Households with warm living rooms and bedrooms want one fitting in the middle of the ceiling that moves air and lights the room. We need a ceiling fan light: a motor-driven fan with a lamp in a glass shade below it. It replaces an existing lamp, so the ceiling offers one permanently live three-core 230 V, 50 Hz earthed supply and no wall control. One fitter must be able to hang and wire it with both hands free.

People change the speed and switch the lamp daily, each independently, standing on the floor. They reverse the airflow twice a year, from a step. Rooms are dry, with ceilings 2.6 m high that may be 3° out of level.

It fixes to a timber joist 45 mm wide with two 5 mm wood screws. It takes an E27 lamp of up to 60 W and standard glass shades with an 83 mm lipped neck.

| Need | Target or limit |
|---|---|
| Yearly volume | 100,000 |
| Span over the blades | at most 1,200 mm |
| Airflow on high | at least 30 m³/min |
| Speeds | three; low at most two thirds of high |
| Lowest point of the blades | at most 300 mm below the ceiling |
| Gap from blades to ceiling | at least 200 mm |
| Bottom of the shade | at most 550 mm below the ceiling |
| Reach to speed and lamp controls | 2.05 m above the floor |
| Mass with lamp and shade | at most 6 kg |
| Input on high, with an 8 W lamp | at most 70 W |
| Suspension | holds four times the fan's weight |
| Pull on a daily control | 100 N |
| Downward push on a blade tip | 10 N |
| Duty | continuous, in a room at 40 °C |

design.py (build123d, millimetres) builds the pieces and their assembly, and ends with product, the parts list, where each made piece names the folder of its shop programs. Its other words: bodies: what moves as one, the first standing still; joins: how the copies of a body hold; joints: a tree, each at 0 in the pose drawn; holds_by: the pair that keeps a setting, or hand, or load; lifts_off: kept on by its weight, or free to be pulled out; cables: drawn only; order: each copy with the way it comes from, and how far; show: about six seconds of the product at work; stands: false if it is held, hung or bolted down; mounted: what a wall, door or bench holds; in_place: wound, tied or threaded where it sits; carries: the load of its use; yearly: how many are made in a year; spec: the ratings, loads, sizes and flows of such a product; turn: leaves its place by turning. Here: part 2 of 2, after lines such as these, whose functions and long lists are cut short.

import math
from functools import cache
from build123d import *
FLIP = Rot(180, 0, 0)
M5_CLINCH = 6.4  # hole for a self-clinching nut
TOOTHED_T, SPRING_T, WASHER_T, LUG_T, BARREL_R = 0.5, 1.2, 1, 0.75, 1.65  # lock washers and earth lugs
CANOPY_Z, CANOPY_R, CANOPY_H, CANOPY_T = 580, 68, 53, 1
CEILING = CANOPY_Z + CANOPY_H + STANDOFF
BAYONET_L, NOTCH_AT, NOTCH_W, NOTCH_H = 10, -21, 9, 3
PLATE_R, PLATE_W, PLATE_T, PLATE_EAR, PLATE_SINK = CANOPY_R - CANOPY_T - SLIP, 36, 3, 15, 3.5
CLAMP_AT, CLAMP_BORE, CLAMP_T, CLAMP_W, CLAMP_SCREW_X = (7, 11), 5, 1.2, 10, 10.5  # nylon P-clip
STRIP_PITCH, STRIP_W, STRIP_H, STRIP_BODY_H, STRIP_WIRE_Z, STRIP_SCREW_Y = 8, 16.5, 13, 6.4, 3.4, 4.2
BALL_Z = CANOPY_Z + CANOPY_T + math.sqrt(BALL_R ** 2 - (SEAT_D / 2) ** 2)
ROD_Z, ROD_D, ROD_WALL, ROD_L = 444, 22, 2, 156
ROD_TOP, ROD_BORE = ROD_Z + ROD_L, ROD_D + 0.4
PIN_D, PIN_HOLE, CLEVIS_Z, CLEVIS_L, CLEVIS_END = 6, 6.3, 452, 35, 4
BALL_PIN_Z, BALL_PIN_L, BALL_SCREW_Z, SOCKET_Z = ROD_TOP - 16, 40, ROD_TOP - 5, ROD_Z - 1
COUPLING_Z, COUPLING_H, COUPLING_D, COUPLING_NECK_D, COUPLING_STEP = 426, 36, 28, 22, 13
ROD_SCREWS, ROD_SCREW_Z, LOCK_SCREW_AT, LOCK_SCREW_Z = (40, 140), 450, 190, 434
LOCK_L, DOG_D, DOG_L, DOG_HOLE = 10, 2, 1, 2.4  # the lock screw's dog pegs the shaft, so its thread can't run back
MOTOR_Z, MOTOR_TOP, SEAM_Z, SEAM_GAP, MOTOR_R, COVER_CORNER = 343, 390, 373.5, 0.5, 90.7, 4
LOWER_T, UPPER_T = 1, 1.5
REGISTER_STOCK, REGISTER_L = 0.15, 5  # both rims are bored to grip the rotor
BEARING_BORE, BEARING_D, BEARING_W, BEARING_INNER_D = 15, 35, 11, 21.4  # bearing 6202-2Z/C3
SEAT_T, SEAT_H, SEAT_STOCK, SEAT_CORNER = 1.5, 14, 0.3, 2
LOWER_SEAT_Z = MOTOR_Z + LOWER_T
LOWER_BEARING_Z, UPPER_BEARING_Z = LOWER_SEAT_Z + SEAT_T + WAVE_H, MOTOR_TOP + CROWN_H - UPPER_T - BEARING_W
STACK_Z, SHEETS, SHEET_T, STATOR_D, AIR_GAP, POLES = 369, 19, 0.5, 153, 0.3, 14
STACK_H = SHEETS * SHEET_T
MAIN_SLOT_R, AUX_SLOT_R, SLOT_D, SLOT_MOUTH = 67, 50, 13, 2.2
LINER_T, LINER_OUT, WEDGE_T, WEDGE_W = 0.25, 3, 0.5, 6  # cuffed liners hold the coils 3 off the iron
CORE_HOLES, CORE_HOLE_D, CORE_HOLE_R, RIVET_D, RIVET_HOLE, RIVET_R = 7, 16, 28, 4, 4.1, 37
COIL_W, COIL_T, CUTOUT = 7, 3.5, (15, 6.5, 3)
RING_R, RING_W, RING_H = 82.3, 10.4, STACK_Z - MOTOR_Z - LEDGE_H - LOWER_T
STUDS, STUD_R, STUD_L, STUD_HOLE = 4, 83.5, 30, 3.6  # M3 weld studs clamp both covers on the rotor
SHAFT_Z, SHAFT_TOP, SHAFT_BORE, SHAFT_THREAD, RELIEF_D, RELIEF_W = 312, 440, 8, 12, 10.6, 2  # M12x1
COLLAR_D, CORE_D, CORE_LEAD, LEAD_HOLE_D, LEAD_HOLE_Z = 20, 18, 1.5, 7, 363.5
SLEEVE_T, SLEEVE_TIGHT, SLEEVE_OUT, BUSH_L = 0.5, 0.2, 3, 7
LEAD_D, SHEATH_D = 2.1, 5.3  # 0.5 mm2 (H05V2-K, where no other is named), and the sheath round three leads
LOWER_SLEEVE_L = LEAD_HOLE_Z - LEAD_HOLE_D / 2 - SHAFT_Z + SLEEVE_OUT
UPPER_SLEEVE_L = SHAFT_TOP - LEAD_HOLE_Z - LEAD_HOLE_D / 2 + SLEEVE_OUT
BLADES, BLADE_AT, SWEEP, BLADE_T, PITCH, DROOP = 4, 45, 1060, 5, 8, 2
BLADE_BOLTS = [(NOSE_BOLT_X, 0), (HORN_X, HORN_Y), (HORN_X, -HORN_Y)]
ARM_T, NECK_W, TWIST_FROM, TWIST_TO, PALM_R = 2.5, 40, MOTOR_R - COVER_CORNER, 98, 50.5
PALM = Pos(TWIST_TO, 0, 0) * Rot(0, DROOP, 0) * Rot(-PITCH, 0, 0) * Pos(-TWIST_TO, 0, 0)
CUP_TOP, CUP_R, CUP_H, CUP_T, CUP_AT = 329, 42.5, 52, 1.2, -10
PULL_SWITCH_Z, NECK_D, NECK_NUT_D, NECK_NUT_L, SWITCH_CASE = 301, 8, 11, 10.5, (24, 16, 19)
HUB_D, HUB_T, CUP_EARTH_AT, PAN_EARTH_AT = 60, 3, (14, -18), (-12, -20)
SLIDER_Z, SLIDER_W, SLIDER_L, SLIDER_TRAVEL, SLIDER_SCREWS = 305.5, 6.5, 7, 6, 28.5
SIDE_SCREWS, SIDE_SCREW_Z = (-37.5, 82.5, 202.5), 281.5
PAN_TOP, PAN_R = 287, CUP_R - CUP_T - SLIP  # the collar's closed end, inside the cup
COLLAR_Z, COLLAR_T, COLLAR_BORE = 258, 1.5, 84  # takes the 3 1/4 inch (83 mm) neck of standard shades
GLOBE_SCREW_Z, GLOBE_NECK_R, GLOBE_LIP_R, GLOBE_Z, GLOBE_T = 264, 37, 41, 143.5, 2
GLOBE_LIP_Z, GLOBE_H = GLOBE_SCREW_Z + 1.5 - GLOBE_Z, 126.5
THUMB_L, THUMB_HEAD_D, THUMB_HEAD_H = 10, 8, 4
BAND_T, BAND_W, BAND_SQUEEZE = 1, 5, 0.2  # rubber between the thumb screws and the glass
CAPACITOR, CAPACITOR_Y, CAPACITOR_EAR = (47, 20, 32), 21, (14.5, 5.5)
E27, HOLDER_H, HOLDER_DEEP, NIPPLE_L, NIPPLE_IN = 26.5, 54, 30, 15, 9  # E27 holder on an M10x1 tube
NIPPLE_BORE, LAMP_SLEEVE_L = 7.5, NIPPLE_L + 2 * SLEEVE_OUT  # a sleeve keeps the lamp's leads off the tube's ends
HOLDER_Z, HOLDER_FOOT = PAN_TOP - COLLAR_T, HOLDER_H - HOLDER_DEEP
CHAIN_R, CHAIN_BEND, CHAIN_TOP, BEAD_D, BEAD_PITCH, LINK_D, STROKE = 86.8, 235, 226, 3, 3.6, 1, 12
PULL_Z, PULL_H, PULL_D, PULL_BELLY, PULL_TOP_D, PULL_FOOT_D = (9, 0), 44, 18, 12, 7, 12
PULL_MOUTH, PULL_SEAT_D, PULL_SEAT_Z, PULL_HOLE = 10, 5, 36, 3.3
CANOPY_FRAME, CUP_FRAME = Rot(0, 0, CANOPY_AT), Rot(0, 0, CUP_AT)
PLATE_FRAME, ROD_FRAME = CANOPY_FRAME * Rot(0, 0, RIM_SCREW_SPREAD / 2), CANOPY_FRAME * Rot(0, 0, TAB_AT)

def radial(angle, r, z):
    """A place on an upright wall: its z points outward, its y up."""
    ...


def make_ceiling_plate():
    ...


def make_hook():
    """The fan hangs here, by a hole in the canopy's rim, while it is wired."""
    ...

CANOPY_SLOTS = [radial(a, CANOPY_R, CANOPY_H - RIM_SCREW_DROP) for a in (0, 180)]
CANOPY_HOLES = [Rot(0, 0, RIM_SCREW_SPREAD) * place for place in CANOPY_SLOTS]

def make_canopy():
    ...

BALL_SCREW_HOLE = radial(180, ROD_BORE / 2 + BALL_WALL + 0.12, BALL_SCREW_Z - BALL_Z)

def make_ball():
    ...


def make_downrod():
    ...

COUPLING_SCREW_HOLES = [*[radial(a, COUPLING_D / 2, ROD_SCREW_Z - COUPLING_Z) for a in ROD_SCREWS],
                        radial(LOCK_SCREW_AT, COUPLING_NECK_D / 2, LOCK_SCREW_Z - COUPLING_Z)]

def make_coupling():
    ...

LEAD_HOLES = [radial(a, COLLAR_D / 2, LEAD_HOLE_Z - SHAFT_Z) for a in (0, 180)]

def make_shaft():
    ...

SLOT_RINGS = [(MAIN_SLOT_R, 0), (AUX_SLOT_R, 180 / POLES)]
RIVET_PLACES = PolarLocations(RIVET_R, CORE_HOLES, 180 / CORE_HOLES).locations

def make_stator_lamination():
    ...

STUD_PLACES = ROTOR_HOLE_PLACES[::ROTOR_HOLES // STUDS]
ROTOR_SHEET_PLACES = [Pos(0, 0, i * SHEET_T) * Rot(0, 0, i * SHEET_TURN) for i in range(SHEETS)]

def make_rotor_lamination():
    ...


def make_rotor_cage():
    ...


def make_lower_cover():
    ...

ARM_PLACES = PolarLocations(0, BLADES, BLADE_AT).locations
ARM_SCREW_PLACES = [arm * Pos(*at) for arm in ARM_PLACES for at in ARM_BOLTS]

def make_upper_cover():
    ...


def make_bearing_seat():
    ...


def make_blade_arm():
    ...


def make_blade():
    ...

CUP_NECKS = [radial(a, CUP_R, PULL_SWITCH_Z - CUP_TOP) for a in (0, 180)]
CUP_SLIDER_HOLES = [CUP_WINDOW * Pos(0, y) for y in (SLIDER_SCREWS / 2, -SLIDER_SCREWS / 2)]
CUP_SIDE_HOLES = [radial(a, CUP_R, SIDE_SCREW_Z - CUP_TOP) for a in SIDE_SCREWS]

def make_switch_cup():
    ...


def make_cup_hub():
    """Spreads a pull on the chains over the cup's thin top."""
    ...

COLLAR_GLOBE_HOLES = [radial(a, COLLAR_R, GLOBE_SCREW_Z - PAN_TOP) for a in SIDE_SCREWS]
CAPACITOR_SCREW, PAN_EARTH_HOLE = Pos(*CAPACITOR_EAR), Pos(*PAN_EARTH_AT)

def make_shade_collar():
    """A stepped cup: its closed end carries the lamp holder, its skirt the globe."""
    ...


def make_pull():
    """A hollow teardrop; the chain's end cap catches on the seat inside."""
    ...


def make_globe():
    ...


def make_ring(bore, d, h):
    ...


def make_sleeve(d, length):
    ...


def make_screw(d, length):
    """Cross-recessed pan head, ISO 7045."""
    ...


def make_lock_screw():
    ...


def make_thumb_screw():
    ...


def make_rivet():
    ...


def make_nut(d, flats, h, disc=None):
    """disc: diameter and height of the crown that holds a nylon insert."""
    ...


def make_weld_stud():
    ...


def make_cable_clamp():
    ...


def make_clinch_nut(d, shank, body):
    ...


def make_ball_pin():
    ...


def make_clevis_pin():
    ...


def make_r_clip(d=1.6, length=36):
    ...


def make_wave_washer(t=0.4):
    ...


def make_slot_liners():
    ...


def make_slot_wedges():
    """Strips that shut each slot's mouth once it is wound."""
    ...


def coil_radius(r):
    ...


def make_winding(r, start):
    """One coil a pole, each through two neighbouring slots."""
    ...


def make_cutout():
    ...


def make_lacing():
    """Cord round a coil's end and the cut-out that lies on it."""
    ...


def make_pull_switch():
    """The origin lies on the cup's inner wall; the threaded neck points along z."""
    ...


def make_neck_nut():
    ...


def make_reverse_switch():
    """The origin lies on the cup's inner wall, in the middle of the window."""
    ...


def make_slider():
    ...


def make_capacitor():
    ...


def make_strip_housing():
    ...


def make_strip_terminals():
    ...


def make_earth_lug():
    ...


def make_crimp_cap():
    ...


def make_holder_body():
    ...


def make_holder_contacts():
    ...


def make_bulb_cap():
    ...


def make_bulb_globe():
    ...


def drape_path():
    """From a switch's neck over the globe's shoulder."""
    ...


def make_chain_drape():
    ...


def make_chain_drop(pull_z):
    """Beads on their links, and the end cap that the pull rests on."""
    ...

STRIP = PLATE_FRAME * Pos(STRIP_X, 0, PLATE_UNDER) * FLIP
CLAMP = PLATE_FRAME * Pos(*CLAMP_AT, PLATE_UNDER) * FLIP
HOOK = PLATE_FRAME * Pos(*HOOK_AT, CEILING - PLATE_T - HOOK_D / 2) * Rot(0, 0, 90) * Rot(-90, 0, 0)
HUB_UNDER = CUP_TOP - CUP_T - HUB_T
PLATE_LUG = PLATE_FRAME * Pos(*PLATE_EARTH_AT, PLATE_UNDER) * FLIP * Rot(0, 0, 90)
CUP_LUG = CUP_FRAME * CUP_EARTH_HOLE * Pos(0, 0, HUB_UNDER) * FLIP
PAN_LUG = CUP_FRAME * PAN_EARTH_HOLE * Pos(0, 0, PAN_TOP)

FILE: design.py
ROD_LUG = ROD_FRAME * radial(0, ROD_D / 2, BALL_SCREW_Z) * Rot(0, 0, 90)
EARTH_STUDS = [(PLATE_LUG, PLATE_T), (CUP_LUG, CUP_T + HUB_T), (PAN_LUG, COLLAR_T)]  # each lug, and the sheet under it
LUGS = [PLATE_LUG, CUP_LUG, PAN_LUG, ROD_LUG]
LUG_STACK = Pos(0, 0, 2 * TOOTHED_T + LUG_T)  # one toothed washer bites the bare sheet, the other locks the nut

BALL_SCREW = ROD_FRAME * Pos(0, 0, BALL_Z) * BALL_SCREW_HOLE
CANOPY_SCREWS = [CANOPY_FRAME * Pos(0, 0, CANOPY_Z) * place for place in CANOPY_SLOTS + CANOPY_HOLES]
COUPLING_SCREWS = [ROD_FRAME * Pos(0, 0, COUPLING_Z) * place for place in COUPLING_SCREW_HOLES]
PULL_SWITCHES = [CUP_FRAME * radial(a, CUP_R - CUP_T - 0.4, PULL_SWITCH_Z) for a in (0, 180)]
REVERSE = CUP_FRAME * radial(-90, CUP_R - CUP_T - 0.1, SLIDER_Z)
HOLDER = Pos(0, 0, HOLDER_Z) * FLIP
PULLS = [Rot(0, 0, CUP_AT + a) * Pos(CHAIN_R, 0, z) for a, z in zip((0, 180), PULL_Z)]
COIL_UNDER = STACK_Z - LINER_OUT - COIL_T
CUTOUT_PLACE = radial(180 - 180 / POLES, coil_radius(MAIN_SLOT_R) - COIL_W / 2, COIL_UNDER + COIL_T / 2)  # on a main coil
SPLICES = [CUP_FRAME * Pos(side * 14, -17, CUP_TOP - 19) * Rot(0, side * 90, 0) for side in (-1, 1)]


# Wiring
LEADS_IN, LEADS_OUT = SHAFT_TOP + SLEEVE_OUT + 1, SHAFT_Z - SLEEVE_OUT - 3
# The sheath's loop round the terminal strip: (x, y, height over the rod, heading, dip)
SHEATH_LOOP = [(1, -31, 20, -135, 15), (-37, -36, 19, 145, 0), (-45, -1, 19, 60, 0), (-19, 11, 15, -10, 20)]
# The two earth leads leave the fan's side of their pole and pass under the cable clamp
PLATE_EARTH_WAY = [(-1, 9, 25, 90, 0), (6, 16, 18, 0, 10), (28, -20, 23, -90, -10), (21, -29, 26, 180, 0)]
ROD_EARTH_WAY = [(-1, 9, 25, 90, 0), (6, 20, 16, 20, 30)]


def at(place, x=0, y=0, z=0):
    return (place * Pos(x, y, z)).position


def wire(finish, *stops, d=LEAD_D):
    """A lead through these points, or along these axes; those up by the ceiling plate belong to the mount."""
    points = [stop.position if isinstance(stop, Axis) else stop for stop in stops]
    ways = [(b - a).normalized() for a, b in zip(points, points[1:])]
    ways = [ways[0], *[a if (q - p).length > (r - q).length else b
                       for a, b, p, q, r in zip(ways, ways[1:], points, points[1:], points[2:])], ways[-1]]
    ways = [stop.direction if isinstance(stop, Axis) else way for stop, way in zip(stops, ways)]
    return {"d": d, "finish": finish, "through": [["mount" if p.Z > ROD_TOP + 15 else "hanger", list(p), list(way)]
                                                  for p, way in zip(points, ways)]}


def motor_lead(colour, *stops):
    """A lead that ends on a coil or on the cut-out is cross-linked wire for 125 C."""
    return wire(f"{colour} XLPE plastic", *stops)


def pole(n, side):
    return [at(STRIP, (n - 1) * STRIP_PITCH, side * y, STRIP_WIRE_Z) for y in (STRIP_SCREW_Y, STRIP_W)]


def barrel(lug):
    return [at(lug, x, 0, TOOTHED_T + BARREL_R) for x in (18, 8)]


def slack(r):
    """A loop in the canopy, long enough for the fan to hang on the hook."""
    return [at(PLATE_FRAME * Rot(0, 0, -a), r, 0, ROD_TOP + 10) for a in range(0, 300, 60)]


def down_rod(side):
    """Beside both cross pins."""
    return [at(ROD_FRAME, side * x, 0, z) for x, z in ((2.5, ROD_TOP + 5), (3, BALL_SCREW_Z), (6, BALL_PIN_Z), (6, CLEVIS_Z - 3))]


def route(stops):
    return [Axis.X.located(PLATE_FRAME * Pos(x, y, ROD_TOP + z) * Rot(0, 0, heading) * Rot(0, dip, 0))
            for x, y, z, heading, dip in stops]


def sheathed():
    """From the cable clamp to the foot of the rod, on no radius under three diameters."""
    clamp = [Axis.Y.located(CLAMP * Pos(0, y, CLAMP_BORE / 2 + CLAMP_T)) for y in (-CLAMP_W / 2 - 2, CLAMP_W / 2 + 2)]
    return [*clamp, *route(SHEATH_LOOP), *down_rod(-1)[-2:]]


def lane(n, *levels):
    """Six leads lie round the earth lead in the shaft's lower end, three in its upper end."""
    return [at(Rot(0, 0, 60 * n), LEAD_D + 0.1, 0, z) for z in levels]


def side_hole(angle, n):
    """Four leads at most in each of the shaft's two bushes."""
    return [at(radial(angle, r, LEAD_HOLE_Z) * Rot(0, 0, 45 + 90 * n), 1.6)
            for r in (SHAFT_BORE / 2, SHAFT_BORE / 2 + BUSH_L + 3)]


def coil_end(r, coil):
    place = Rot(0, 0, coil * 360 / POLES)
    return [at(place, min(r - 8, AUX_SLOT_R - 8), 0, COIL_UNDER - 2), at(place, r - 1, 0, COIL_UNDER)]


def terminal(place, x, y, back):
    return [at(place, x, y, -back), at(place, x, y, -back - 5)]


def wiring():
    """High feeds the motor straight; medium and low feed it through 2.5 and 1.5 uF of the capacitor."""
    case, down, up = SWITCH_CASE[2] + 1.5, (LEADS_IN, LEAD_HOLE_Z + 3), (LEADS_OUT, LEAD_HOLE_Z - 3)
    live, high, medium, low = [terminal(PULL_SWITCHES[0], x, y, case) for y in (6, -2) for x in (-4, 4)]
    lamp = [terminal(PULL_SWITCHES[1], x, 4, case) for x in (-4, 4)]
    upper, commons, lower = [[terminal(REVERSE, x, y, 11.5) for x in (-3, 3)] for y in (6, 0, -6)]
    can = CUP_FRAME * radial(90, CAPACITOR_Y - CAPACITOR[1] / 2, PAN_TOP + CAPACITOR[2] / 2)
    can_common, can_run, can_medium, can_low = [terminal(can, x, y, 0) for x in (7, -7) for y in (3, -3)]
    neutral, feed = [[at(place, z=5), at(place, z=-5)] for place in SPLICES]
    cutout = [[at(CUTOUT_PLACE, x, 0, -z) for z in (10, CUTOUT[2])] for x in (-4, 4)]
    holder = [[Axis.Z.located(HOLDER * Pos(x, 0, z)) for z in (-10, 12)]
              + [at(HOLDER, end, 0, z) for z in (17, HOLDER_FOOT + deep)]
              for x, end, deep in ((-1.2, 0, -1.5), (1.2, 13.5, 2.5))]
    brown, blue, earth, black, red = (f"{colour} plastic" for colour in ("brown", "blue", "green", "black", "red"))
    return [
        *[wire(colour, at(STRIP, (n - 1) * STRIP_PITCH, PLATE_W / 2 + 6, -PLATE_SINK - PLATE_T), *pole(n, 1)[::-1], d=2.4)
          for n, colour in enumerate((brown, blue, earth))],  # house supply, fused at the building's board
        wire(earth, pole(2, -1)[0], *route(PLATE_EARTH_WAY), *barrel(PLATE_LUG)),
        # The longest lead, so that it is the last to pull taut
        wire(earth, pole(2, -1)[0], *route(ROD_EARTH_WAY), *slack(27), *barrel(ROD_LUG)),
        wire(earth, *barrel(ROD_LUG)[::-1], *down_rod(1), Vector(0, 0, LEADS_IN), Vector(0, 0, LEADS_OUT), *barrel(CUP_LUG)),
        wire(earth, *barrel(CUP_LUG)[::-1], *barrel(PAN_LUG)),
        wire("white plastic", *sheathed(), d=SHEATH_D),  # round fan live, lamp live and neutral; the clamp squeezes it
        # Fan live, through the thermal cut-out to the speed switch
        motor_lead("brown", *pole(0, -1), *sheathed(), *lane(3, *down), *side_hole(180, 0), *cutout[0]),
        motor_lead("brown", *live, *lane(3, *up), *side_hole(180, 1), *cutout[1]),
        wire(black, *high, *feed[::-1]), wire("grey plastic", *medium, *can_medium[::-1]),
        wire("purple plastic", *low, *can_low[::-1]), wire(black, *can_common, *feed[::-1]),
        # Main winding; the neutral is soldered and sleeved to its end, and runs on to the cup
        motor_lead("black", *feed, *lane(0, *up), *side_hole(0, 3), *coil_end(MAIN_SLOT_R, 0.5)),
        motor_lead("blue", *pole(1, -1), *sheathed(), *lane(5, *down), *side_hole(0, 1), *coil_end(MAIN_SLOT_R, -0.5)),
        motor_lead("blue", *neutral, *lane(5, *up), *side_hole(0, 2), *coil_end(MAIN_SLOT_R, -0.5)),
        # Auxiliary winding: run capacitor and neutral on the reverse switch's commons, its end pairs linked crosswise
        wire(red, *can_run, *commons[0][::-1]), wire(blue, *neutral, *commons[1][::-1]),
        wire("yellow plastic", *upper[0], *lower[1][::-1]), wire(red, *upper[1], *lower[0][::-1]),
        motor_lead("yellow", *upper[0], *lane(2, *up), *side_hole(180, 2), *coil_end(AUX_SLOT_R, 8)),
        motor_lead("red", *upper[1], *lane(4, *up), *side_hole(180, 3), *coil_end(AUX_SLOT_R, 9)),
        # Lamp; the two leads that end on the holder are silicone, H05S-K 0.5 mm2 for 180 C
        wire(brown, *pole(0, -1), *sheathed(), *lane(1, LEADS_IN, LEADS_OUT), *lamp[0][::-1]),
        wire("brown silicone rubber", *lamp[1], *holder[0]), wire("blue silicone rubber", *neutral, *holder[1])]


def chain_links(n):
    """The links that run through a chain's draped beads to its hanging run."""
    place = Rot(0, 0, CUP_AT + 180 * n)
    run = [("hanger", edge @ 0, edge % 0) for edge in drape_path().edges().sort_by(Axis.X)]
    run += [(on, (CHAIN_R, 0, z), (0, 0, -1))
            for on, z in (("hanger", CHAIN_TOP), (("speed pull", "lamp pull")[n], PULL_Z[n] + PULL_SEAT_Z))]
    return {"d": LINK_D, "finish": "nickel", "through": [[on, list(at(place, *p)), list(at(place, *way))] for on, p, way in run]}

if __name__ == "__main__":
    screw = cache(make_screw)
    stator_sheet, rotor_sheet, rivet = make_stator_lamination(), make_rotor_lamination(), make_rivet()

    arm, blade, pull = make_blade_arm(), make_blade(), make_pull()
    inner_ring = make_ring(BEARING_BORE, BEARING_INNER_D, BEARING_W)
    outer_ring = make_ring(BEARING_INNER_D + 0.2, BEARING_D, BEARING_W)  # with its balls and shields
    m5_clinch, m5_large, m3_washer = make_clinch_nut(5, M5_CLINCH, 8.7), make_ring(5.3, 15, WASHER_T), make_ring(3.2, 7, 0.5)
    m4_toothed, m5_spring = make_ring(4.3, 8, TOOTHED_T), make_ring(5.1, 9.2, SPRING_T)
    m3_thin, m4_nut = make_nut(3, 5.5, 1.5), make_nut(4, 7, 3.2)
    m3_nylon, m5_nylon = make_nut(3, 5.5, 2.4, (5, 4)), make_nut(5, 8, 4.7, (7.5, 6.2))
    stud, lug, neck_nut, drape = make_weld_stud(), make_earth_lug(), make_neck_nut(), make_chain_drape()
    bush, thumb_screw, crimp_cap = make_sleeve(LEAD_HOLE_D, BUSH_L), make_thumb_screw(), make_crimp_cap()
    band = make_ring(2 * GLOBE_NECK_R - SLEEVE_TIGHT, 2 * (GLOBE_NECK_R + BAND_T), BAND_W)  # as stretched on the neck
    top, stack = Pos(0, 0, MOTOR_TOP), Pos(0, 0, STACK_Z)
    cup, pan = (CUP_FRAME * Pos(0, 0, z) for z in (CUP_TOP, PAN_TOP))
    thumb_r = GLOBE_NECK_R + BAND_T - BAND_SQUEEZE + THUMB_L
    bolts = [top * place * PALM * Pos(*at) for place in ARM_PLACES for at in BLADE_BOLTS]
    assembly = Compound(children=[
        PLATE_FRAME * Pos(0, 0, CEILING) * make_ceiling_plate(),  # Ceiling plate-1
        HOOK * make_hook(),  # Hook-1
        STRIP * make_strip_housing(),  # Terminal strip-1
        STRIP * make_strip_terminals(),  # Terminals-1
        *[STRIP * Pos(x, 0, STRIP_BODY_H) * screw(2.5, 10) for x in (-STRIP_PITCH / 2, STRIP_PITCH / 2)],  # Strip screw
        CLAMP * make_cable_clamp(),  # Cable clamp-1
        CLAMP * Pos(CLAMP_SCREW_X, 0, 2 * CLAMP_T) * m4_toothed,  # Clamp washer-1
        CLAMP * Pos(CLAMP_SCREW_X, 0, 2 * CLAMP_T + TOOTHED_T) * screw(4, 8),  # Clamp screw-1
        *[place * Pos(0, 0, TOOTHED_T) * lug for place in LUGS],  # Earth lug
        *[place * Pos(0, 0, z) * m4_toothed for z in (0, TOOTHED_T + LUG_T) for place in LUGS],  # Earth washer
        *[place * FLIP * Pos(0, 0, sheet) * screw(4, 10) for place, sheet in EARTH_STUDS],  # Earth stud
        *[place * LUG_STACK * m4_nut for place, _ in EARTH_STUDS],  # Earth nut
        CANOPY_FRAME * Pos(0, 0, CANOPY_Z) * make_canopy(),  # Canopy-1
        *[place * m4_toothed for place in CANOPY_SCREWS],  # Canopy washer
        *[place * Pos(0, 0, TOOTHED_T) * screw(4, 8) for place in CANOPY_SCREWS],  # Canopy screw
        ROD_FRAME * Pos(0, 0, BALL_Z) * make_ball(),  # Hanger ball-1
        ROD_FRAME * radial(90, -BALL_PIN_L / 2, BALL_PIN_Z) * make_ball_pin(),  # Ball pin-1
        ROD_LUG * LUG_STACK * screw(4, 5),  # Earth screw-1
        BALL_SCREW * screw(4, 5),  # Ball screw-1
        ROD_FRAME * Pos(0, 0, ROD_Z) * make_downrod(),  # Downrod-1
        ROD_FRAME * Pos(0, 0, COUPLING_Z) * make_coupling(),  # Coupling-1
        ROD_FRAME * radial(-90, COUPLING_D / 2, CLEVIS_Z) * make_clevis_pin(),  # Clevis pin-1
        ROD_FRAME * radial(90, COUPLING_D / 2, CLEVIS_Z) * make_ring(6.4, 12, 1.6),  # Clevis washer-1
        ROD_FRAME * radial(90, CLEVIS_L - CLEVIS_END - COUPLING_D / 2, CLEVIS_Z) * Rot(0, 180, 90) * make_r_clip(),  # R-clip-1
        *[ROD_FRAME * radial(a, ROD_D / 2 + 6, ROD_SCREW_Z) * screw(3, 6) for a in ROD_SCREWS],  # Rod screw
        ROD_FRAME * radial(LOCK_SCREW_AT, SHAFT_THREAD / 2 - DOG_L + LOCK_L, LOCK_SCREW_Z) * make_lock_screw(),  # Lock screw-1
        *[place * m3_thin for place in COUPLING_SCREWS],  # Jam nut
        Pos(0, 0, SHAFT_Z) * make_shaft(),  # Shaft-1
        Pos(0, 0, SHAFT_Z - SLEEVE_OUT) * make_sleeve(SHAFT_BORE, LOWER_SLEEVE_L),  # Lower sleeve-1
        Pos(0, 0, SHAFT_TOP + SLEEVE_OUT) * FLIP * make_sleeve(SHAFT_BORE, UPPER_SLEEVE_L),  # Upper sleeve-1
        *[radial(a, SHAFT_BORE / 2, LEAD_HOLE_Z) * bush for a in (0, 180)],  # Lead bush
        *[stack * Pos(0, 0, i * SHEET_T) * stator_sheet for i in range(SHEETS)],  # Stator lamination
        *[stack * place * Pos(0, 0, STACK_H) * rivet for place in RIVET_PLACES],  # Stator rivet
        stack * make_slot_liners(),  # Slot liners-1
        stack * make_slot_wedges(),  # Slot wedges-1
        stack * make_winding(*SLOT_RINGS[0]),  # Main winding-1
        stack * make_winding(*SLOT_RINGS[1]),  # Auxiliary winding-1
        CUTOUT_PLACE * make_cutout(),  # Thermal cut-out-1
        CUTOUT_PLACE * make_lacing(),  # Lacing-1
        *[stack * place * rotor_sheet for place in ROTOR_SHEET_PLACES],  # Rotor lamination
        stack * make_rotor_cage(),  # Rotor cage-1
        *[Pos(0, 0, z) * inner_ring for z in (LOWER_BEARING_Z, UPPER_BEARING_Z)],  # Bearing inner ring
        *[Pos(0, 0, z) * outer_ring for z in (LOWER_BEARING_Z, UPPER_BEARING_Z)],  # Bearing outer ring
        Pos(0, 0, LOWER_SEAT_Z + SEAT_T) * make_wave_washer(),  # Wave washer-1
        Pos(0, 0, LOWER_SEAT_Z) * make_bearing_seat(),  # Bearing seat-1
        Pos(0, 0, MOTOR_Z) * make_lower_cover(),  # Lower cover-1
        top * make_upper_cover(),  # Upper cover-1
        *[stack * place * Pos(0, 0, -RING_H) * stud for place in STUD_PLACES],  # Cover stud
        *[top * place * m3_washer for place in STUD_PLACES],  # Cover washer
        *[top * place * Pos(0, 0, 0.5) * m3_nylon for place in STUD_PLACES],  # Cover nut
        *[top * place * Pos(0, 0, -UPPER_T) * FLIP * m5_clinch for place in ARM_SCREW_PLACES],  # Arm nut
        *[top * place * arm for place in ARM_PLACES],  # Blade arm
        *[top * place * Pos(0, 0, ARM_T) * m5_spring for place in ARM_SCREW_PLACES],  # Arm washer
        *[top * place * Pos(0, 0, ARM_T + SPRING_T) * screw(5, 8) for place in ARM_SCREW_PLACES],  # Arm screw
        *[top * place * PALM * Pos(0, 0, ARM_T) * blade for place in ARM_PLACES],  # Blade
        *[place * FLIP * screw(5, 16) for place in bolts],  # Blade bolt
        *[place * Pos(0, 0, ARM_T + BLADE_T) * m5_large for place in bolts],  # Blade washer
        *[place * Pos(0, 0, ARM_T + BLADE_T + WASHER_T) * m5_nylon for place in bolts],  # Blade nut
        cup * make_switch_cup(),  # Switch cup-1
        CUP_FRAME * Pos(0, 0, HUB_UNDER) * make_cup_hub(),  # Cup hub-1
        Pos(0, 0, HUB_UNDER) * FLIP * make_ring(12.5, 20.5, WASHER_T),  # Cup washer-1
        Pos(0, 0, HUB_UNDER - WASHER_T) * FLIP * make_nut(SHAFT_THREAD, 18, 10.8),  # Cup nut-1
        PULL_SWITCHES[0] * make_pull_switch(),  # Speed switch-1
        PULL_SWITCHES[1] * make_pull_switch(),  # Lamp switch-1
        *[cup * place * neck_nut for place in CUP_NECKS],  # Neck nut
        REVERSE * make_reverse_switch(),  # Reverse switch-1
        REVERSE * Pos(0, -SLIDER_TRAVEL / 2) * make_slider(),  # Reverse slider-1
        *[cup * place * screw(3, 5) for place in CUP_SLIDER_HOLES],  # Switch screw
        pan * make_shade_collar(),  # Shade collar-1
        *[cup * place * screw(3, 5) for place in CUP_SIDE_HOLES],  # Collar screw
        pan * make_capacitor(),  # Capacitor-1
        pan * CAPACITOR_SCREW * Pos(0, 0, 2.5) * screw(3, 5),  # Capacitor screw-1
        HOLDER * Pos(0, 0, NIPPLE_IN - NIPPLE_L) * make_ring(NIPPLE_BORE, 10, NIPPLE_L),  # Lamp tube-1
        HOLDER * Pos(0, 0, NIPPLE_IN - NIPPLE_L - SLEEVE_OUT) * make_sleeve(NIPPLE_BORE, LAMP_SLEEVE_L),  # Lead sleeve-1
        pan * make_ring(10.5, 18, WASHER_T),  # Lamp tube washer-1
        pan * Pos(0, 0, WASHER_T) * make_nut(10, 14, 3),  # Lamp tube nut-1
        HOLDER * make_holder_body(),  # Lamp holder-1
        HOLDER * make_holder_contacts(),  # Lamp holder contacts-1
        HOLDER * Pos(0, 0, HOLDER_FOOT) * make_bulb_cap(),  # Bulb cap-1
        HOLDER * Pos(0, 0, HOLDER_FOOT) * make_bulb_globe(),  # Bulb-1
        Pos(0, 0, GLOBE_Z) * make_globe(),  # Globe-1
        Pos(0, 0, GLOBE_Z + GLOBE_LIP_Z - BAND_W) * band,  # Neck band-1
        *[CUP_FRAME * radial(a, thumb_r, GLOBE_SCREW_Z) * thumb_screw for a in SIDE_SCREWS],  # Globe screw
        *[place * crimp_cap for place in SPLICES],  # Crimp cap
        CUP_FRAME * drape,  # Speed switch chain-1
        CUP_FRAME * Rot(0, 0, 180) * drape,  # Lamp switch chain-1
        PULLS[0] * Pos(0, 0, PULL_SEAT_Z) * make_chain_drop(PULL_Z[0]),  # Speed chain-1
        PULLS[1] * Pos(0, 0, PULL_SEAT_Z) * make_chain_drop(PULL_Z[1]),  # Lamp chain-1
        *[place * pull for place in PULLS],  # Pull
    ])


def copies(name, count):
    return [f"{name}-{i + 1}" for i in range(count)]


def made(name, material, finish):
    return {name: {"folder": name.lower().replace(" ", "_"), "material": material, "finish": finish}}


def bought(name, material, finish, grams, **more):
    return {"bought": name, "material": material, "finish": finish, "grams": grams, **more}


def thread(male, d, pitch, start, end):
    return {"male": male, "d": d, "pitch": pitch, "from": list(start), "to": list(end)}


def put(names, way, travel):
    """A step of assembly; way is a direction, or a place whose z gives it."""
    way = at(way, z=1) - at(way) if isinstance(way, Location) else way
    return {"put": [names] if isinstance(names, str) else names, "from": list(way), "travel": travel}


def earthing(n, travel):
    """An earth stud from behind its sheet, then washer, lug, washer and nut."""
    stud, *others = EARTHS[n]
    return [put(stud, LUGS[n] * FLIP, 30), *[put(name, LUGS[n], travel) for name in others]]


def screw_in(first, screw, place):
    """A washer or jam nut, and the screw through it."""
    return [put(first, place, 10), put(screw, place, 15)]


ABOVE, BELOW = (0, 0, 1), (0, 0, -1)
STATOR_SHEETS, ROTOR_SHEETS = copies("Stator lamination", SHEETS), copies("Rotor lamination", SHEETS)
SLEEVES, RIVETS = ["Lower sleeve-1", "Upper sleeve-1", *copies("Lead bush", 2)], copies("Stator rivet", CORE_HOLES)
LUG_STACKS = [[f"Earth washer-{n}", f"Earth lug-{n}", f"Earth washer-{n + len(LUGS)}"] for n in range(1, len(LUGS) + 1)]
EARTHS = [[f"Earth stud-{n}", *LUG_STACKS[n - 1], f"Earth nut-{n}"] for n in range(1, len(EARTH_STUDS) + 1)]
GRIPPED = int((REGISTER_L - 1) / SHEET_T)  # rotor sheets in each cover's register
MOUNT = ["Ceiling plate-1", "Hook-1", "Terminal strip-1", "Terminals-1", *copies("Strip screw", 2), *EARTHS[0],
         "Cable clamp-1", "Clamp washer-1", "Clamp screw-1", "Canopy-1", *copies("Canopy washer", 4), *copies("Canopy screw", 4)]
ROTOR = ["Lower cover-1", "Upper cover-1", "Bearing seat-1", "Rotor cage-1", "Wave washer-1", *ROTOR_SHEETS,
         *[copy for name, count in (
             ("Bearing outer ring", 2), ("Cover stud", STUDS), ("Cover washer", STUDS), ("Cover nut", STUDS),
             ("Blade arm", BLADES), ("Blade", BLADES), ("Arm nut", 8), ("Arm washer", 8), ("Arm screw", 8),
             ("Blade bolt", 12), ("Blade washer", 12), ("Blade nut", 12)) for copy in copies(name, count)]]
HANGER = [*EARTHS[1], *EARTHS[2], *LUG_STACKS[3], *STATOR_SHEETS, *RIVETS, *SLEEVES,
          *[f"{name}-1" for name in (
              "Hanger ball", "Ball pin", "Ball screw", "Earth screw", "Downrod", "Coupling", "Clevis pin", "Clevis washer",
              "R-clip", "Lock screw", "Shaft", "Slot liners", "Slot wedges", "Main winding", "Auxiliary winding",
              "Thermal cut-out", "Lacing", "Switch cup", "Cup hub", "Cup washer", "Cup nut", "Speed switch", "Lamp switch",
              "Reverse switch", "Shade collar", "Capacitor", "Capacitor screw", "Lamp tube", "Lamp tube washer",
              "Lamp tube nut", "Lamp holder", "Lamp holder contacts", "Bulb cap", "Bulb", "Globe", "Neck band",
              "Lead sleeve", "Speed switch chain", "Lamp switch chain")],
          *[copy for name, count in (
              ("Rod screw", 2), ("Jam nut", 3), ("Bearing inner ring", 2), ("Neck nut", 2), ("Switch screw", 2),
              ("Crimp cap", 2), ("Collar screw", 3), ("Globe screw", 3)) for copy in copies(name, count)]]
STRIP_UNIT = "mains screw terminal block L N E, 2.5 mm2, 450 V"
HOLDER_UNIT = f"E27 lamp holder on M10x1 with its locking screw, {HOLDER_H} long, 250 V 4 A, 60 W"
BULB_UNIT, REVERSE_UNIT = "LED bulb A60 E27, 230 V 8 W, 806 lm", "reversing slide switch DPDT, 250 V 3 A, with detent"
SPEED_UNIT = "pull-chain switch, 3 speeds and off, 250 V 3 A, spring return, with 90 mm of bead chain"
LAMP_UNIT = "pull-chain switch, on-off, 250 V 3 A, spring return, with 90 mm of bead chain"
NECK_THREAD = [thread(True, NECK_D, 0.75, (0, 0, 0), (0, 0, 7))]

product = {
    "name": "Ceiling fan with globe light",
    "yearly": 100000,
    "pieces": {
        **made("Ceiling plate", "steel DC01", "zinc steel"),
        **made("Hook", "mild steel S235", "zinc steel"),
        **made("Canopy", "steel DC01", "white paint"),
        **made("Hanger ball", "PA6-GF30", "black plastic"),
        **made("Downrod", "mild steel S235", "white paint"),
        **made("Coupling", "cold-heading steel C10C", "zinc steel"),
        **made("Shaft", "steel C45", "zinc steel"),
        **made("Stator lamination", "electrical steel M400-50A", "steel"),  # the strip is sold insulated on both faces
        **made("Rotor lamination", "electrical steel M400-50A", "steel"),
        **made("Rotor cage", "aluminium A380", "aluminium"),
        **made("Bearing seat", "steel DC01", "white paint"),
        **made("Lower cover", "steel DC01", "white paint"),
        **made("Upper cover", "steel DC01", "white paint"),
        **made("Blade arm", "structural steel S355", "white paint"),
        **made("Blade", "MDF", "white paint"),
        **made("Switch cup", "steel DC01", "white paint"),
        **made("Cup hub", "steel DC01", "white paint"),
        **made("Shade collar", "steel DC01", "white paint"),
        **made("Pull", "ABS", "white plastic"),

        **{name: {"bought": size} for name, size in {
            "Strip screw": "ISO7045 M2.5x10", "Clamp screw": "ISO7045 M4x8", "Earth stud": "ISO7045 M4x10",
            "Earth nut": "ISO4032 M4", "Earth screw": "ISO7045 M4x5", "Canopy screw": "ISO7045 M4x8",
            "Ball pin": "ISO2338 6x40", "Ball screw": "ISO7045 M4x5", "Rod screw": "ISO7045 M3x6",
            "Jam nut": "ISO4035 M3", "Clevis washer": "ISO7089 M6", "Stator rivet": f"RIVET {RIVET_D}x{STACK_H}",
            "Cover washer": "ISO7089 M3", "Cover nut": "ISO10511 M3", "Arm nut": "CLINCH M5",
            "Arm screw": "ISO7045 M5x8", "Blade bolt": "ISO7045 M5x16",
            "Blade nut": "ISO7040 M5", "Cup nut": "ISO4032 M12x1", "Switch screw": "ISO7045 M3x5",
            "Collar screw": "ISO7045 M3x5", "Capacitor screw": "ISO7045 M3x5"}.items()},

        **{name: {"bought": "BEARING 6202", "note": "2Z, radial clearance C3"}  # the upper one is tight on both rings
           for name in ("Bearing inner ring", "Bearing outer ring")},
        "Cable clamp": bought("nylon P-clip 5 mm, 10 wide, M4, black", "pa6", "black plastic", 0.6),
        "Terminal strip": bought(STRIP_UNIT, "pa6", "white plastic", 2.6),
        "Terminals": bought(STRIP_UNIT, "brass", "brass", 4),
        "Earth lug": bought("crimp ring terminal M4, bare, 0.5-1.5 mm2", "copper, tinned", "tin", 0.6),
        "Lock screw": bought("pan head screw M3 x 10 with a dog point 2 x 1, steel 4.8", "zinc steel", "zinc steel", 0.7,
                             threads=[thread(True, 3, 0.5, (0, 0, 0), (0, 0, DOG_L - LOCK_L))]),
        "Clevis pin": bought("clevis pin 6 x 35, 2 mm cross hole, zinc-plated", "free-cutting steel", "zinc steel", 8),
        "R-clip": bought("R-clip 1.6 mm, for 6 to 8 mm pin, zinc-plated", "spring steel", "zinc steel", 1.3, flexible=True),
        "Lower sleeve": bought(f"insulating sleeve, bore 7, {LOWER_SLEEVE_L:g} long", "silicone rubber", "black rubber", 0.8),
        "Upper sleeve": bought(f"insulating sleeve, bore 7, {UPPER_SLEEVE_L:g} long", "silicone rubber", "black rubber", 1.3),
        "Lead sleeve": bought(f"insulating sleeve, bore 6.5, {LAMP_SLEEVE_L:g} long", "silicone rubber", "black rubber", 0.3),
        "Lead bush": bought("cable bush for a 7 mm hole", "silicone rubber", "black rubber", 0.1),
        "Slot liners": bought("slot insulation paper 0.25 mm, cuffed, class B", "aramid paper", "cream", 4),
        "Slot wedges": bought("slot wedge strip 0.5 x 6 mm, class B", "aramid paper", "cream", 1.5),
        "Main winding": bought("enamelled copper wire 0.21 mm, 14 coils of 380 turns, varnished, motor winding 230 V 50 W",
                               "copper", "copper", 136),
        "Auxiliary winding": bought("enamelled copper wire 0.19 mm, 14 coils of 410 turns, varnished, motor winding 230 V",
                                    "copper", "copper", 101),
        "Thermal cut-out": bought("thermal cut-out 130 C, 250 V 2 A, sleeved", "pbt", "white plastic", 2),
        "Lacing": bought("polyester lacing tape 2 mm", "polyester cord", "white fabric", 0.1),
        "Wave washer": bought("wave spring washer for bearing 6202, 34.6 x 29 x 0.4, 60 N",
                              "spring steel", "bright steel", 0.9, flexible=True),
        "Cover stud": bought("weld stud M3 x 30, ISO 13918 PT, steel 4.8", "mild steel S235", "copper plated steel", 1.4,
                             threads=[thread(True, 3, 0.5, (0, 0, 2), (0, 0, STUD_L))]),
        "Blade washer": bought("large or penny washer ISO7093 M5, 15 x 1, zinc steel", "mild steel", "zinc steel", 1.2),
        **{name: bought("toothed lock washer M4, DIN 6797 A, 4.3 x 8 x 0.5", "zinc steel", "zinc steel", 0.1)
           for name in ("Canopy washer", "Clamp washer", "Earth washer")},
        "Arm washer": bought("spring lock washer M5, DIN 127 B, 5.1 x 9.2 x 1.2", "zinc steel", "zinc steel", 0.4),
        "Lamp tube washer": bought("toothed lock washer M10, 10.5 x 18 x 1", "zinc steel", "zinc steel", 1),
        "Cup washer": bought("toothed lock washer M12, DIN 6797 J, 12.5 x 20.5 x 1", "zinc steel", "zinc steel", 1.3),
        "Speed switch": bought(SPEED_UNIT, "pa66 V0", "black plastic", 14, threads=NECK_THREAD),
        "Lamp switch": bought(LAMP_UNIT, "pa66 V0", "black plastic", 12, threads=NECK_THREAD),
        "Neck nut": bought("knurled cap nut M8x0.75 for a pull-chain switch", "brass", "nickel", 3,
                           threads=[thread(False, NECK_D, 0.75, (0, 0, 0), (0, 0, NECK_NUT_L - 2))]),
        "Reverse switch": bought(REVERSE_UNIT, "pa66 V0 in a steel frame", "black plastic", 6,
                                 threads=[thread(False, 3, 0.5, (0, y, 0), (0, y, -1.6))
                                          for y in (SLIDER_SCREWS / 2, -SLIDER_SCREWS / 2)]),
        "Reverse slider": bought(REVERSE_UNIT, "pa66 V0", "black plastic", 0.5),
        "Capacitor": bought("ceiling fan capacitor CBB61, four leads: run 1.5 uF 450 V, speed 2.5 + 1.5 uF 300 V, "
                            "self-protecting, with bleed resistors and a fixing ear, 47 x 20 x 32",
                            "abs filled with film and resin", "black plastic", 38),
        "Crimp cap": bought("closed-end crimp connector, 4 mm2, 300 V", "pa66 over copper", "white plastic", 0.6),
        "Lamp tube": bought("threaded lamp tube M10x1 x 15, zinc plated steel", "zinc steel", "zinc steel", 2.9,
                            threads=[thread(True, 10, 1, (0, 0, 0), (0, 0, NIPPLE_L))]),
        "Lamp tube nut": bought("thin panel nut M10x1, hexagon 14, 3 thick, brass", "brass", "nickel", 2.5,
                                threads=[thread(False, 10, 1, (0, 0, 0), (0, 0, 3))]),
        "Lamp holder": bought(HOLDER_UNIT, "pbt, glass-filled", "white plastic", 32,
                              threads=[thread(False, 10, 1, (0, 0, 0), (0, 0, 10))]),
        "Lamp holder contacts": bought(HOLDER_UNIT, "brass", "brass", 8.5,
                                       threads=[thread(False, E27, 3.63, (0, 0, HOLDER_FOOT + 22), (0, 0, HOLDER_FOOT + 4))]),
        "Bulb cap": bought(BULB_UNIT, "brass, nickel-plated", "nickel", 6,
                           threads=[thread(True, E27, 3.63, (0, 0, 6), (0, 0, 23))]),
        "Bulb": bought(BULB_UNIT, "pc", "opal white", 30),
        "Globe": bought("opal glass schoolhouse shade 170 mm, 3 1/4 inch lipped neck", "glass", "opal white", 370),
        "Neck band": bought("rubber band for a shade neck, 5 x 1, bore 68 when slack", "silicone rubber", "white rubber", 1.4),
        "Globe screw": bought("knurled thumb screw for lamp shades, M3 x 10, head 8 x 4", "brass", "nickel", 2.2,
                              threads=[thread(True, 3, 0.5, (0, 0, 0), (0, 0, -THUMB_L))]),
        "Speed switch chain": bought(SPEED_UNIT, "brass", "nickel", 2),
        "Lamp switch chain": bought(LAMP_UNIT, "brass", "nickel", 2),
        "Speed chain": bought("bead chain 3 mm, 185 long, with end cap", "brass", "nickel", 4),
        "Lamp chain": bought("bead chain 3 mm, 195 long, with end cap", "brass", "nickel", 4),
    },
    "bodies": {"mount": MOUNT, "hanger": HANGER, "rotor": ROTOR, "slider": ["Reverse slider-1"],
               "speed pull": ["Pull-1", "Speed chain-1"], "lamp pull": ["Pull-2", "Lamp chain-1"]},
    "joins": [
        *[[copy, "Shaft-1", "press"] for copy in STATOR_SHEETS + SLEEVES],
        *[["Rotor cage-1", sheet, "overmould"] for sheet in ROTOR_SHEETS],  # die cast through the stack
        # The bored registers centre both covers on the rotor; the studs hold them on.
        *[[sheet, "Lower cover-1", "press"] for sheet in ROTOR_SHEETS[:GRIPPED]],
        *[[sheet, "Upper cover-1", "press"] for sheet in ROTOR_SHEETS[-GRIPPED:]],
        *[[f"{name} winding-1", "Slot liners-1", "tie"] for name in ("Main", "Auxiliary")],  # wound into the slots
        ["Lacing-1", "Main winding-1", "tie"],
        ["Slot wedges-1", "Slot liners-1", "glue"],  # pushed in, then set in the winding's varnish
        ["Thermal cut-out-1", "Main winding-1", "glue"],  # laced on, then set in the winding's varnish
        *[["Slot liners-1", sheet, "glue"]  # baked varnish holds them to every sheet
          for sheet in (STATOR_SHEETS[0], STATOR_SHEETS[-1])],
        ["Bearing seat-1", "Lower cover-1", "weld"], ["Hook-1", "Ceiling plate-1", "weld"],  # resistance welds
        *[[stud, "Lower cover-1", "weld"] for stud in copies("Cover stud", STUDS)],
        ["Cup hub-1", "Switch cup-1", "weld"],
        *[[ring, "Shaft-1", "press"] for ring in copies("Bearing inner ring", 2)],
        ["Bearing outer ring-2", "Upper cover-1", "press"],
        *[[nut, "Upper cover-1", "press"] for nut in copies("Arm nut", 8)],  # clinched into the sheet
        ["Neck band-1", "Globe-1", "press"], ["Lead sleeve-1", "Lamp tube-1", "press"],
        ["Pull-1", "Speed chain-1", "rests"], ["Pull-2", "Lamp chain-1", "rests"],
    ],
    "joints": [
        # The ball swings 15 degrees along its groove; the tab leaves it 4 degrees the other two ways.
        {"name": "swing", "type": "ball", "on": "mount", "moves": "hanger", "at": [0, 0, BALL_Z],
         "axis": list(at(ROD_FRAME, y=1)), "range": {"turn": [-15, 15], "tilt": [-4, 4], "lean": [-4, 4]}, "lifts_off": True},
        {"name": "spin", "type": "hinge", "on": "hanger", "moves": "rotor", "at": [0, 0, STACK_Z], "axis": ABOVE},
        {"name": "reverse", "type": "slide", "on": "hanger", "moves": "slider", "at": list(at(REVERSE)), "axis": ABOVE,
         "range": [0, SLIDER_TRAVEL], "holds_by": ["Reverse slider-1", "Reverse switch-1"]},
        *[{"name": name, "type": "cord", "on": "hanger", "moves": f"{name} pull", "axis": BELOW, "range": [0, STROKE],
           "at": list(at(Rot(0, 0, CUP_AT + a), CHAIN_R, 0, CHAIN_TOP))} for name, a in (("speed", 0), ("lamp", 180))],
    ],
    "cables": [chain_links(0), chain_links(1), *wiring()],
    "order": [
        {"put": ["Ceiling plate-1"]}, put("Hook-1", BELOW, 10),
        put(["Terminal strip-1", "Terminals-1"], BELOW, 20), put(copies("Strip screw", 2), BELOW, 20),
        *earthing(0, 15), put("Cable clamp-1", BELOW, 15), *screw_in("Clamp washer-1", "Clamp screw-1", CLAMP),
        *[step for n in (1, 2) for step in screw_in(f"Canopy washer-{n}", f"Canopy screw-{n}", CANOPY_SCREWS[n - 1])],
        {"group": "rotor ring", "steps": [
            *[put(sheet, ABOVE, 10) for sheet in ROTOR_SHEETS], put("Rotor cage-1", ABOVE, 30)]},  # cast in place
        {"group": "lower shell", "steps": [
            {"put": ["Lower cover-1"]}, put("Bearing seat-1", ABOVE, 40), put(copies("Cover stud", STUDS), ABOVE, 15),
            put("@rotor ring", ABOVE, 35), put("Wave washer-1", ABOVE, 50)]},
        {"group": "upper shell", "steps": [
            {"put": ["Upper cover-1"]}, put(copies("Arm nut", 8), BELOW, 20),
            put(["Bearing inner ring-2", "Bearing outer ring-2"], BELOW, 40)]},  # by its outer ring, the crown on an anvil
        {"group": "cup", "steps": [
            {"put": ["Switch cup-1"]}, put("Cup hub-1", BELOW, 55), *earthing(1, 55),
            *[{"put": [name], "path": [list(at(place, z=-10) - at(place)), [0, 0, -45]]}
              for name, place in zip(("Speed switch-1", "Lamp switch-1"), PULL_SWITCHES)],
            *[put(f"Neck nut-{i + 1}", place, 15) for i, place in enumerate(PULL_SWITCHES)],
            {"put": ["Reverse switch-1", "Reverse slider-1"], "path": [list(at(REVERSE, z=-8) - at(REVERSE)), [0, 0, -50]]},
            put(copies("Switch screw", 2), REVERSE, 10)]},
        {"group": "light", "steps": [
            {"put": ["Shade collar-1"]}, *earthing(2, 15), put(["Lamp holder-1", "Lamp holder contacts-1"], BELOW, 40),
            put("Lamp tube-1", ABOVE, 20), put("Lamp tube washer-1", ABOVE, 15), put("Lamp tube nut-1", ABOVE, 15),
            put("Lead sleeve-1", ABOVE, LAMP_SLEEVE_L), put("Capacitor-1", ABOVE, 15), put("Capacitor screw-1", ABOVE, 40)]},
        {"group": "rod", "steps": [
            {"put": ["Downrod-1"]}, *[put(name, ROD_LUG, 15) for name in (*LUG_STACKS[3], "Earth screw-1")],
            put("Ball pin-1", ROD_FRAME * radial(90, 0, 0), 40), put("Hanger ball-1", BELOW, ROD_L + 10),
            put("Ball screw-1", BALL_SCREW, 30), put("Canopy-1", BELOW, ROD_L + 45)]},
        {"group": "stator pack", "steps": [*[put(sheet, ABOVE, 10) for sheet in STATOR_SHEETS], put(RIVETS, ABOVE, 20)]},
        {"group": "shade", "steps": [{"put": ["Globe-1"]}, {"put": ["Neck band-1"], "in_place": "opened"}]},
        {"group": "fan", "steps": [
            {"put": ["Shaft-1"]}, put("@stator pack", ABOVE, 80), put("Slot liners-1", ABOVE, 20),
            put("Lower sleeve-1", BELOW, LOWER_SLEEVE_L), put("Upper sleeve-1", ABOVE, UPPER_SLEEVE_L),
            *[put(f"Lead bush-{n}", place, BUSH_L) for n, place in enumerate(LEAD_HOLES, 1)],
            {"put": ["Main winding-1"], "in_place": "wound"}, {"put": ["Auxiliary winding-1"], "in_place": "wound"},
            put("Slot wedges-1", ABOVE, 25), put("Thermal cut-out-1", BELOW, 10), {"put": ["Lacing-1"], "in_place": "tied"},
            put(["Bearing inner ring-1", "Bearing outer ring-1"], BELOW, 45),
            put("@lower shell", BELOW, 75),
            put("@upper shell", ABOVE, 70),  # a stepped ram bears on the cover and, through the crown's hole, on the inner ring
            put(copies("Cover washer", STUDS), ABOVE, 25), put(copies("Cover nut", STUDS), ABOVE, 25),
            put("Coupling-1", ABOVE, 25), *screw_in("Jam nut-3", "Lock screw-1", COUPLING_SCREWS[2]),
            put("@cup", BELOW, 30), put("Cup washer-1", BELOW, 60), put("Cup nut-1", BELOW, 60),
            put(copies("Crimp cap", 2), BELOW, 50), put("@light", BELOW, 50),
            *[put(f"Collar screw-{i + 1}", CUP_FRAME * place, 10) for i, place in enumerate(CUP_SIDE_HOLES)],
            *[step for n, place in enumerate(ARM_PLACES) for step in (
                {"group": f"wing {n + 1}", "steps": [
                    {"put": [f"Blade arm-{n + 1}"]}, put(f"Blade-{n + 1}", place * PALM, 10),
                    *[put(copies(name, 3 * n + 3)[-3:], place * PALM * side, 20)
                      for name, side in (("Blade bolt", FLIP), ("Blade washer", Pos()), ("Blade nut", Pos()))]]},
                put(f"@wing {n + 1}", ABOVE, 20))],
            put(copies("Arm washer", 8), ABOVE, 70), put(copies("Arm screw", 8), ABOVE, 70),
            put("@rod", ABOVE, 25), put("Clevis pin-1", ROD_FRAME * radial(-90, 0, 0), 40),
            put("Clevis washer-1", ROD_FRAME * radial(90, 0, 0), 15), put("R-clip-1", ABOVE, 25),
            *[step for n in (1, 2) for step in screw_in(f"Jam nut-{n}", f"Rod screw-{n}", COUPLING_SCREWS[n - 1])]]},
        {"put": ["@fan"], "turn": {"at": [0, 0, CEILING], "axis": ABOVE, "angle": math.degrees(math.atan(BAYONET_L / CANOPY_R))},
         "from": BELOW, "travel": 40},
        *[step for n in (3, 4) for step in screw_in(f"Canopy washer-{n}", f"Canopy screw-{n}", CANOPY_SCREWS[n - 1])],
        put(["Bulb cap-1", "Bulb-1"], BELOW, 40), put("@shade", BELOW, 125),
        *[put(f"Globe screw-{n}", CUP_FRAME * place, 15) for n, place in enumerate(COLLAR_GLOBE_HOLES, 1)],
        # Each chain comes fitted in its switch, and the hanging run clips on to it
        {"put": ["Speed switch chain-1", "Lamp switch chain-1"], "in_place": "threaded"},
        *[step for name, pull in (("Speed", "Pull-1"), ("Lamp", "Pull-2")) for step in (
            {"group": f"{name} cord", "steps": [{"put": [f"{name} chain-1"]}, put(pull, ABOVE, CHAIN_TOP)]},
            put(f"@{name} cord", BELOW, 100))],
    ],
    "show": [{"move": {"lamp": STROKE}, "seconds": 0.4}, {"light": True, "seconds": 0.2}, {"move": {"lamp": 0}, "seconds": 0.3},
             {"move": {"speed": STROKE}, "seconds": 0.4}, {"move": {"speed": 0}, "seconds": 0.3},
             {"move": {"spin": -900}, "seconds": 2.5, "steady": True}, {"move": {"reverse": SLIDER_TRAVEL}, "seconds": 0.5},
             {"move": {"spin": -360}, "seconds": 1.5, "steady": True}],
    "carries": [{"on": ["Shaft-1"], "newtons": 220}],  # four times the fan's weight
    "stands": False,
    "mounted": ["Ceiling plate-1"],  # by the fitter's two 5 mm screws, into a joist
    "spec": {"volts": 230, "watts": 58, "grams": 5430, "mates": [["Lamp holder contacts-1", "E27"]]},
}
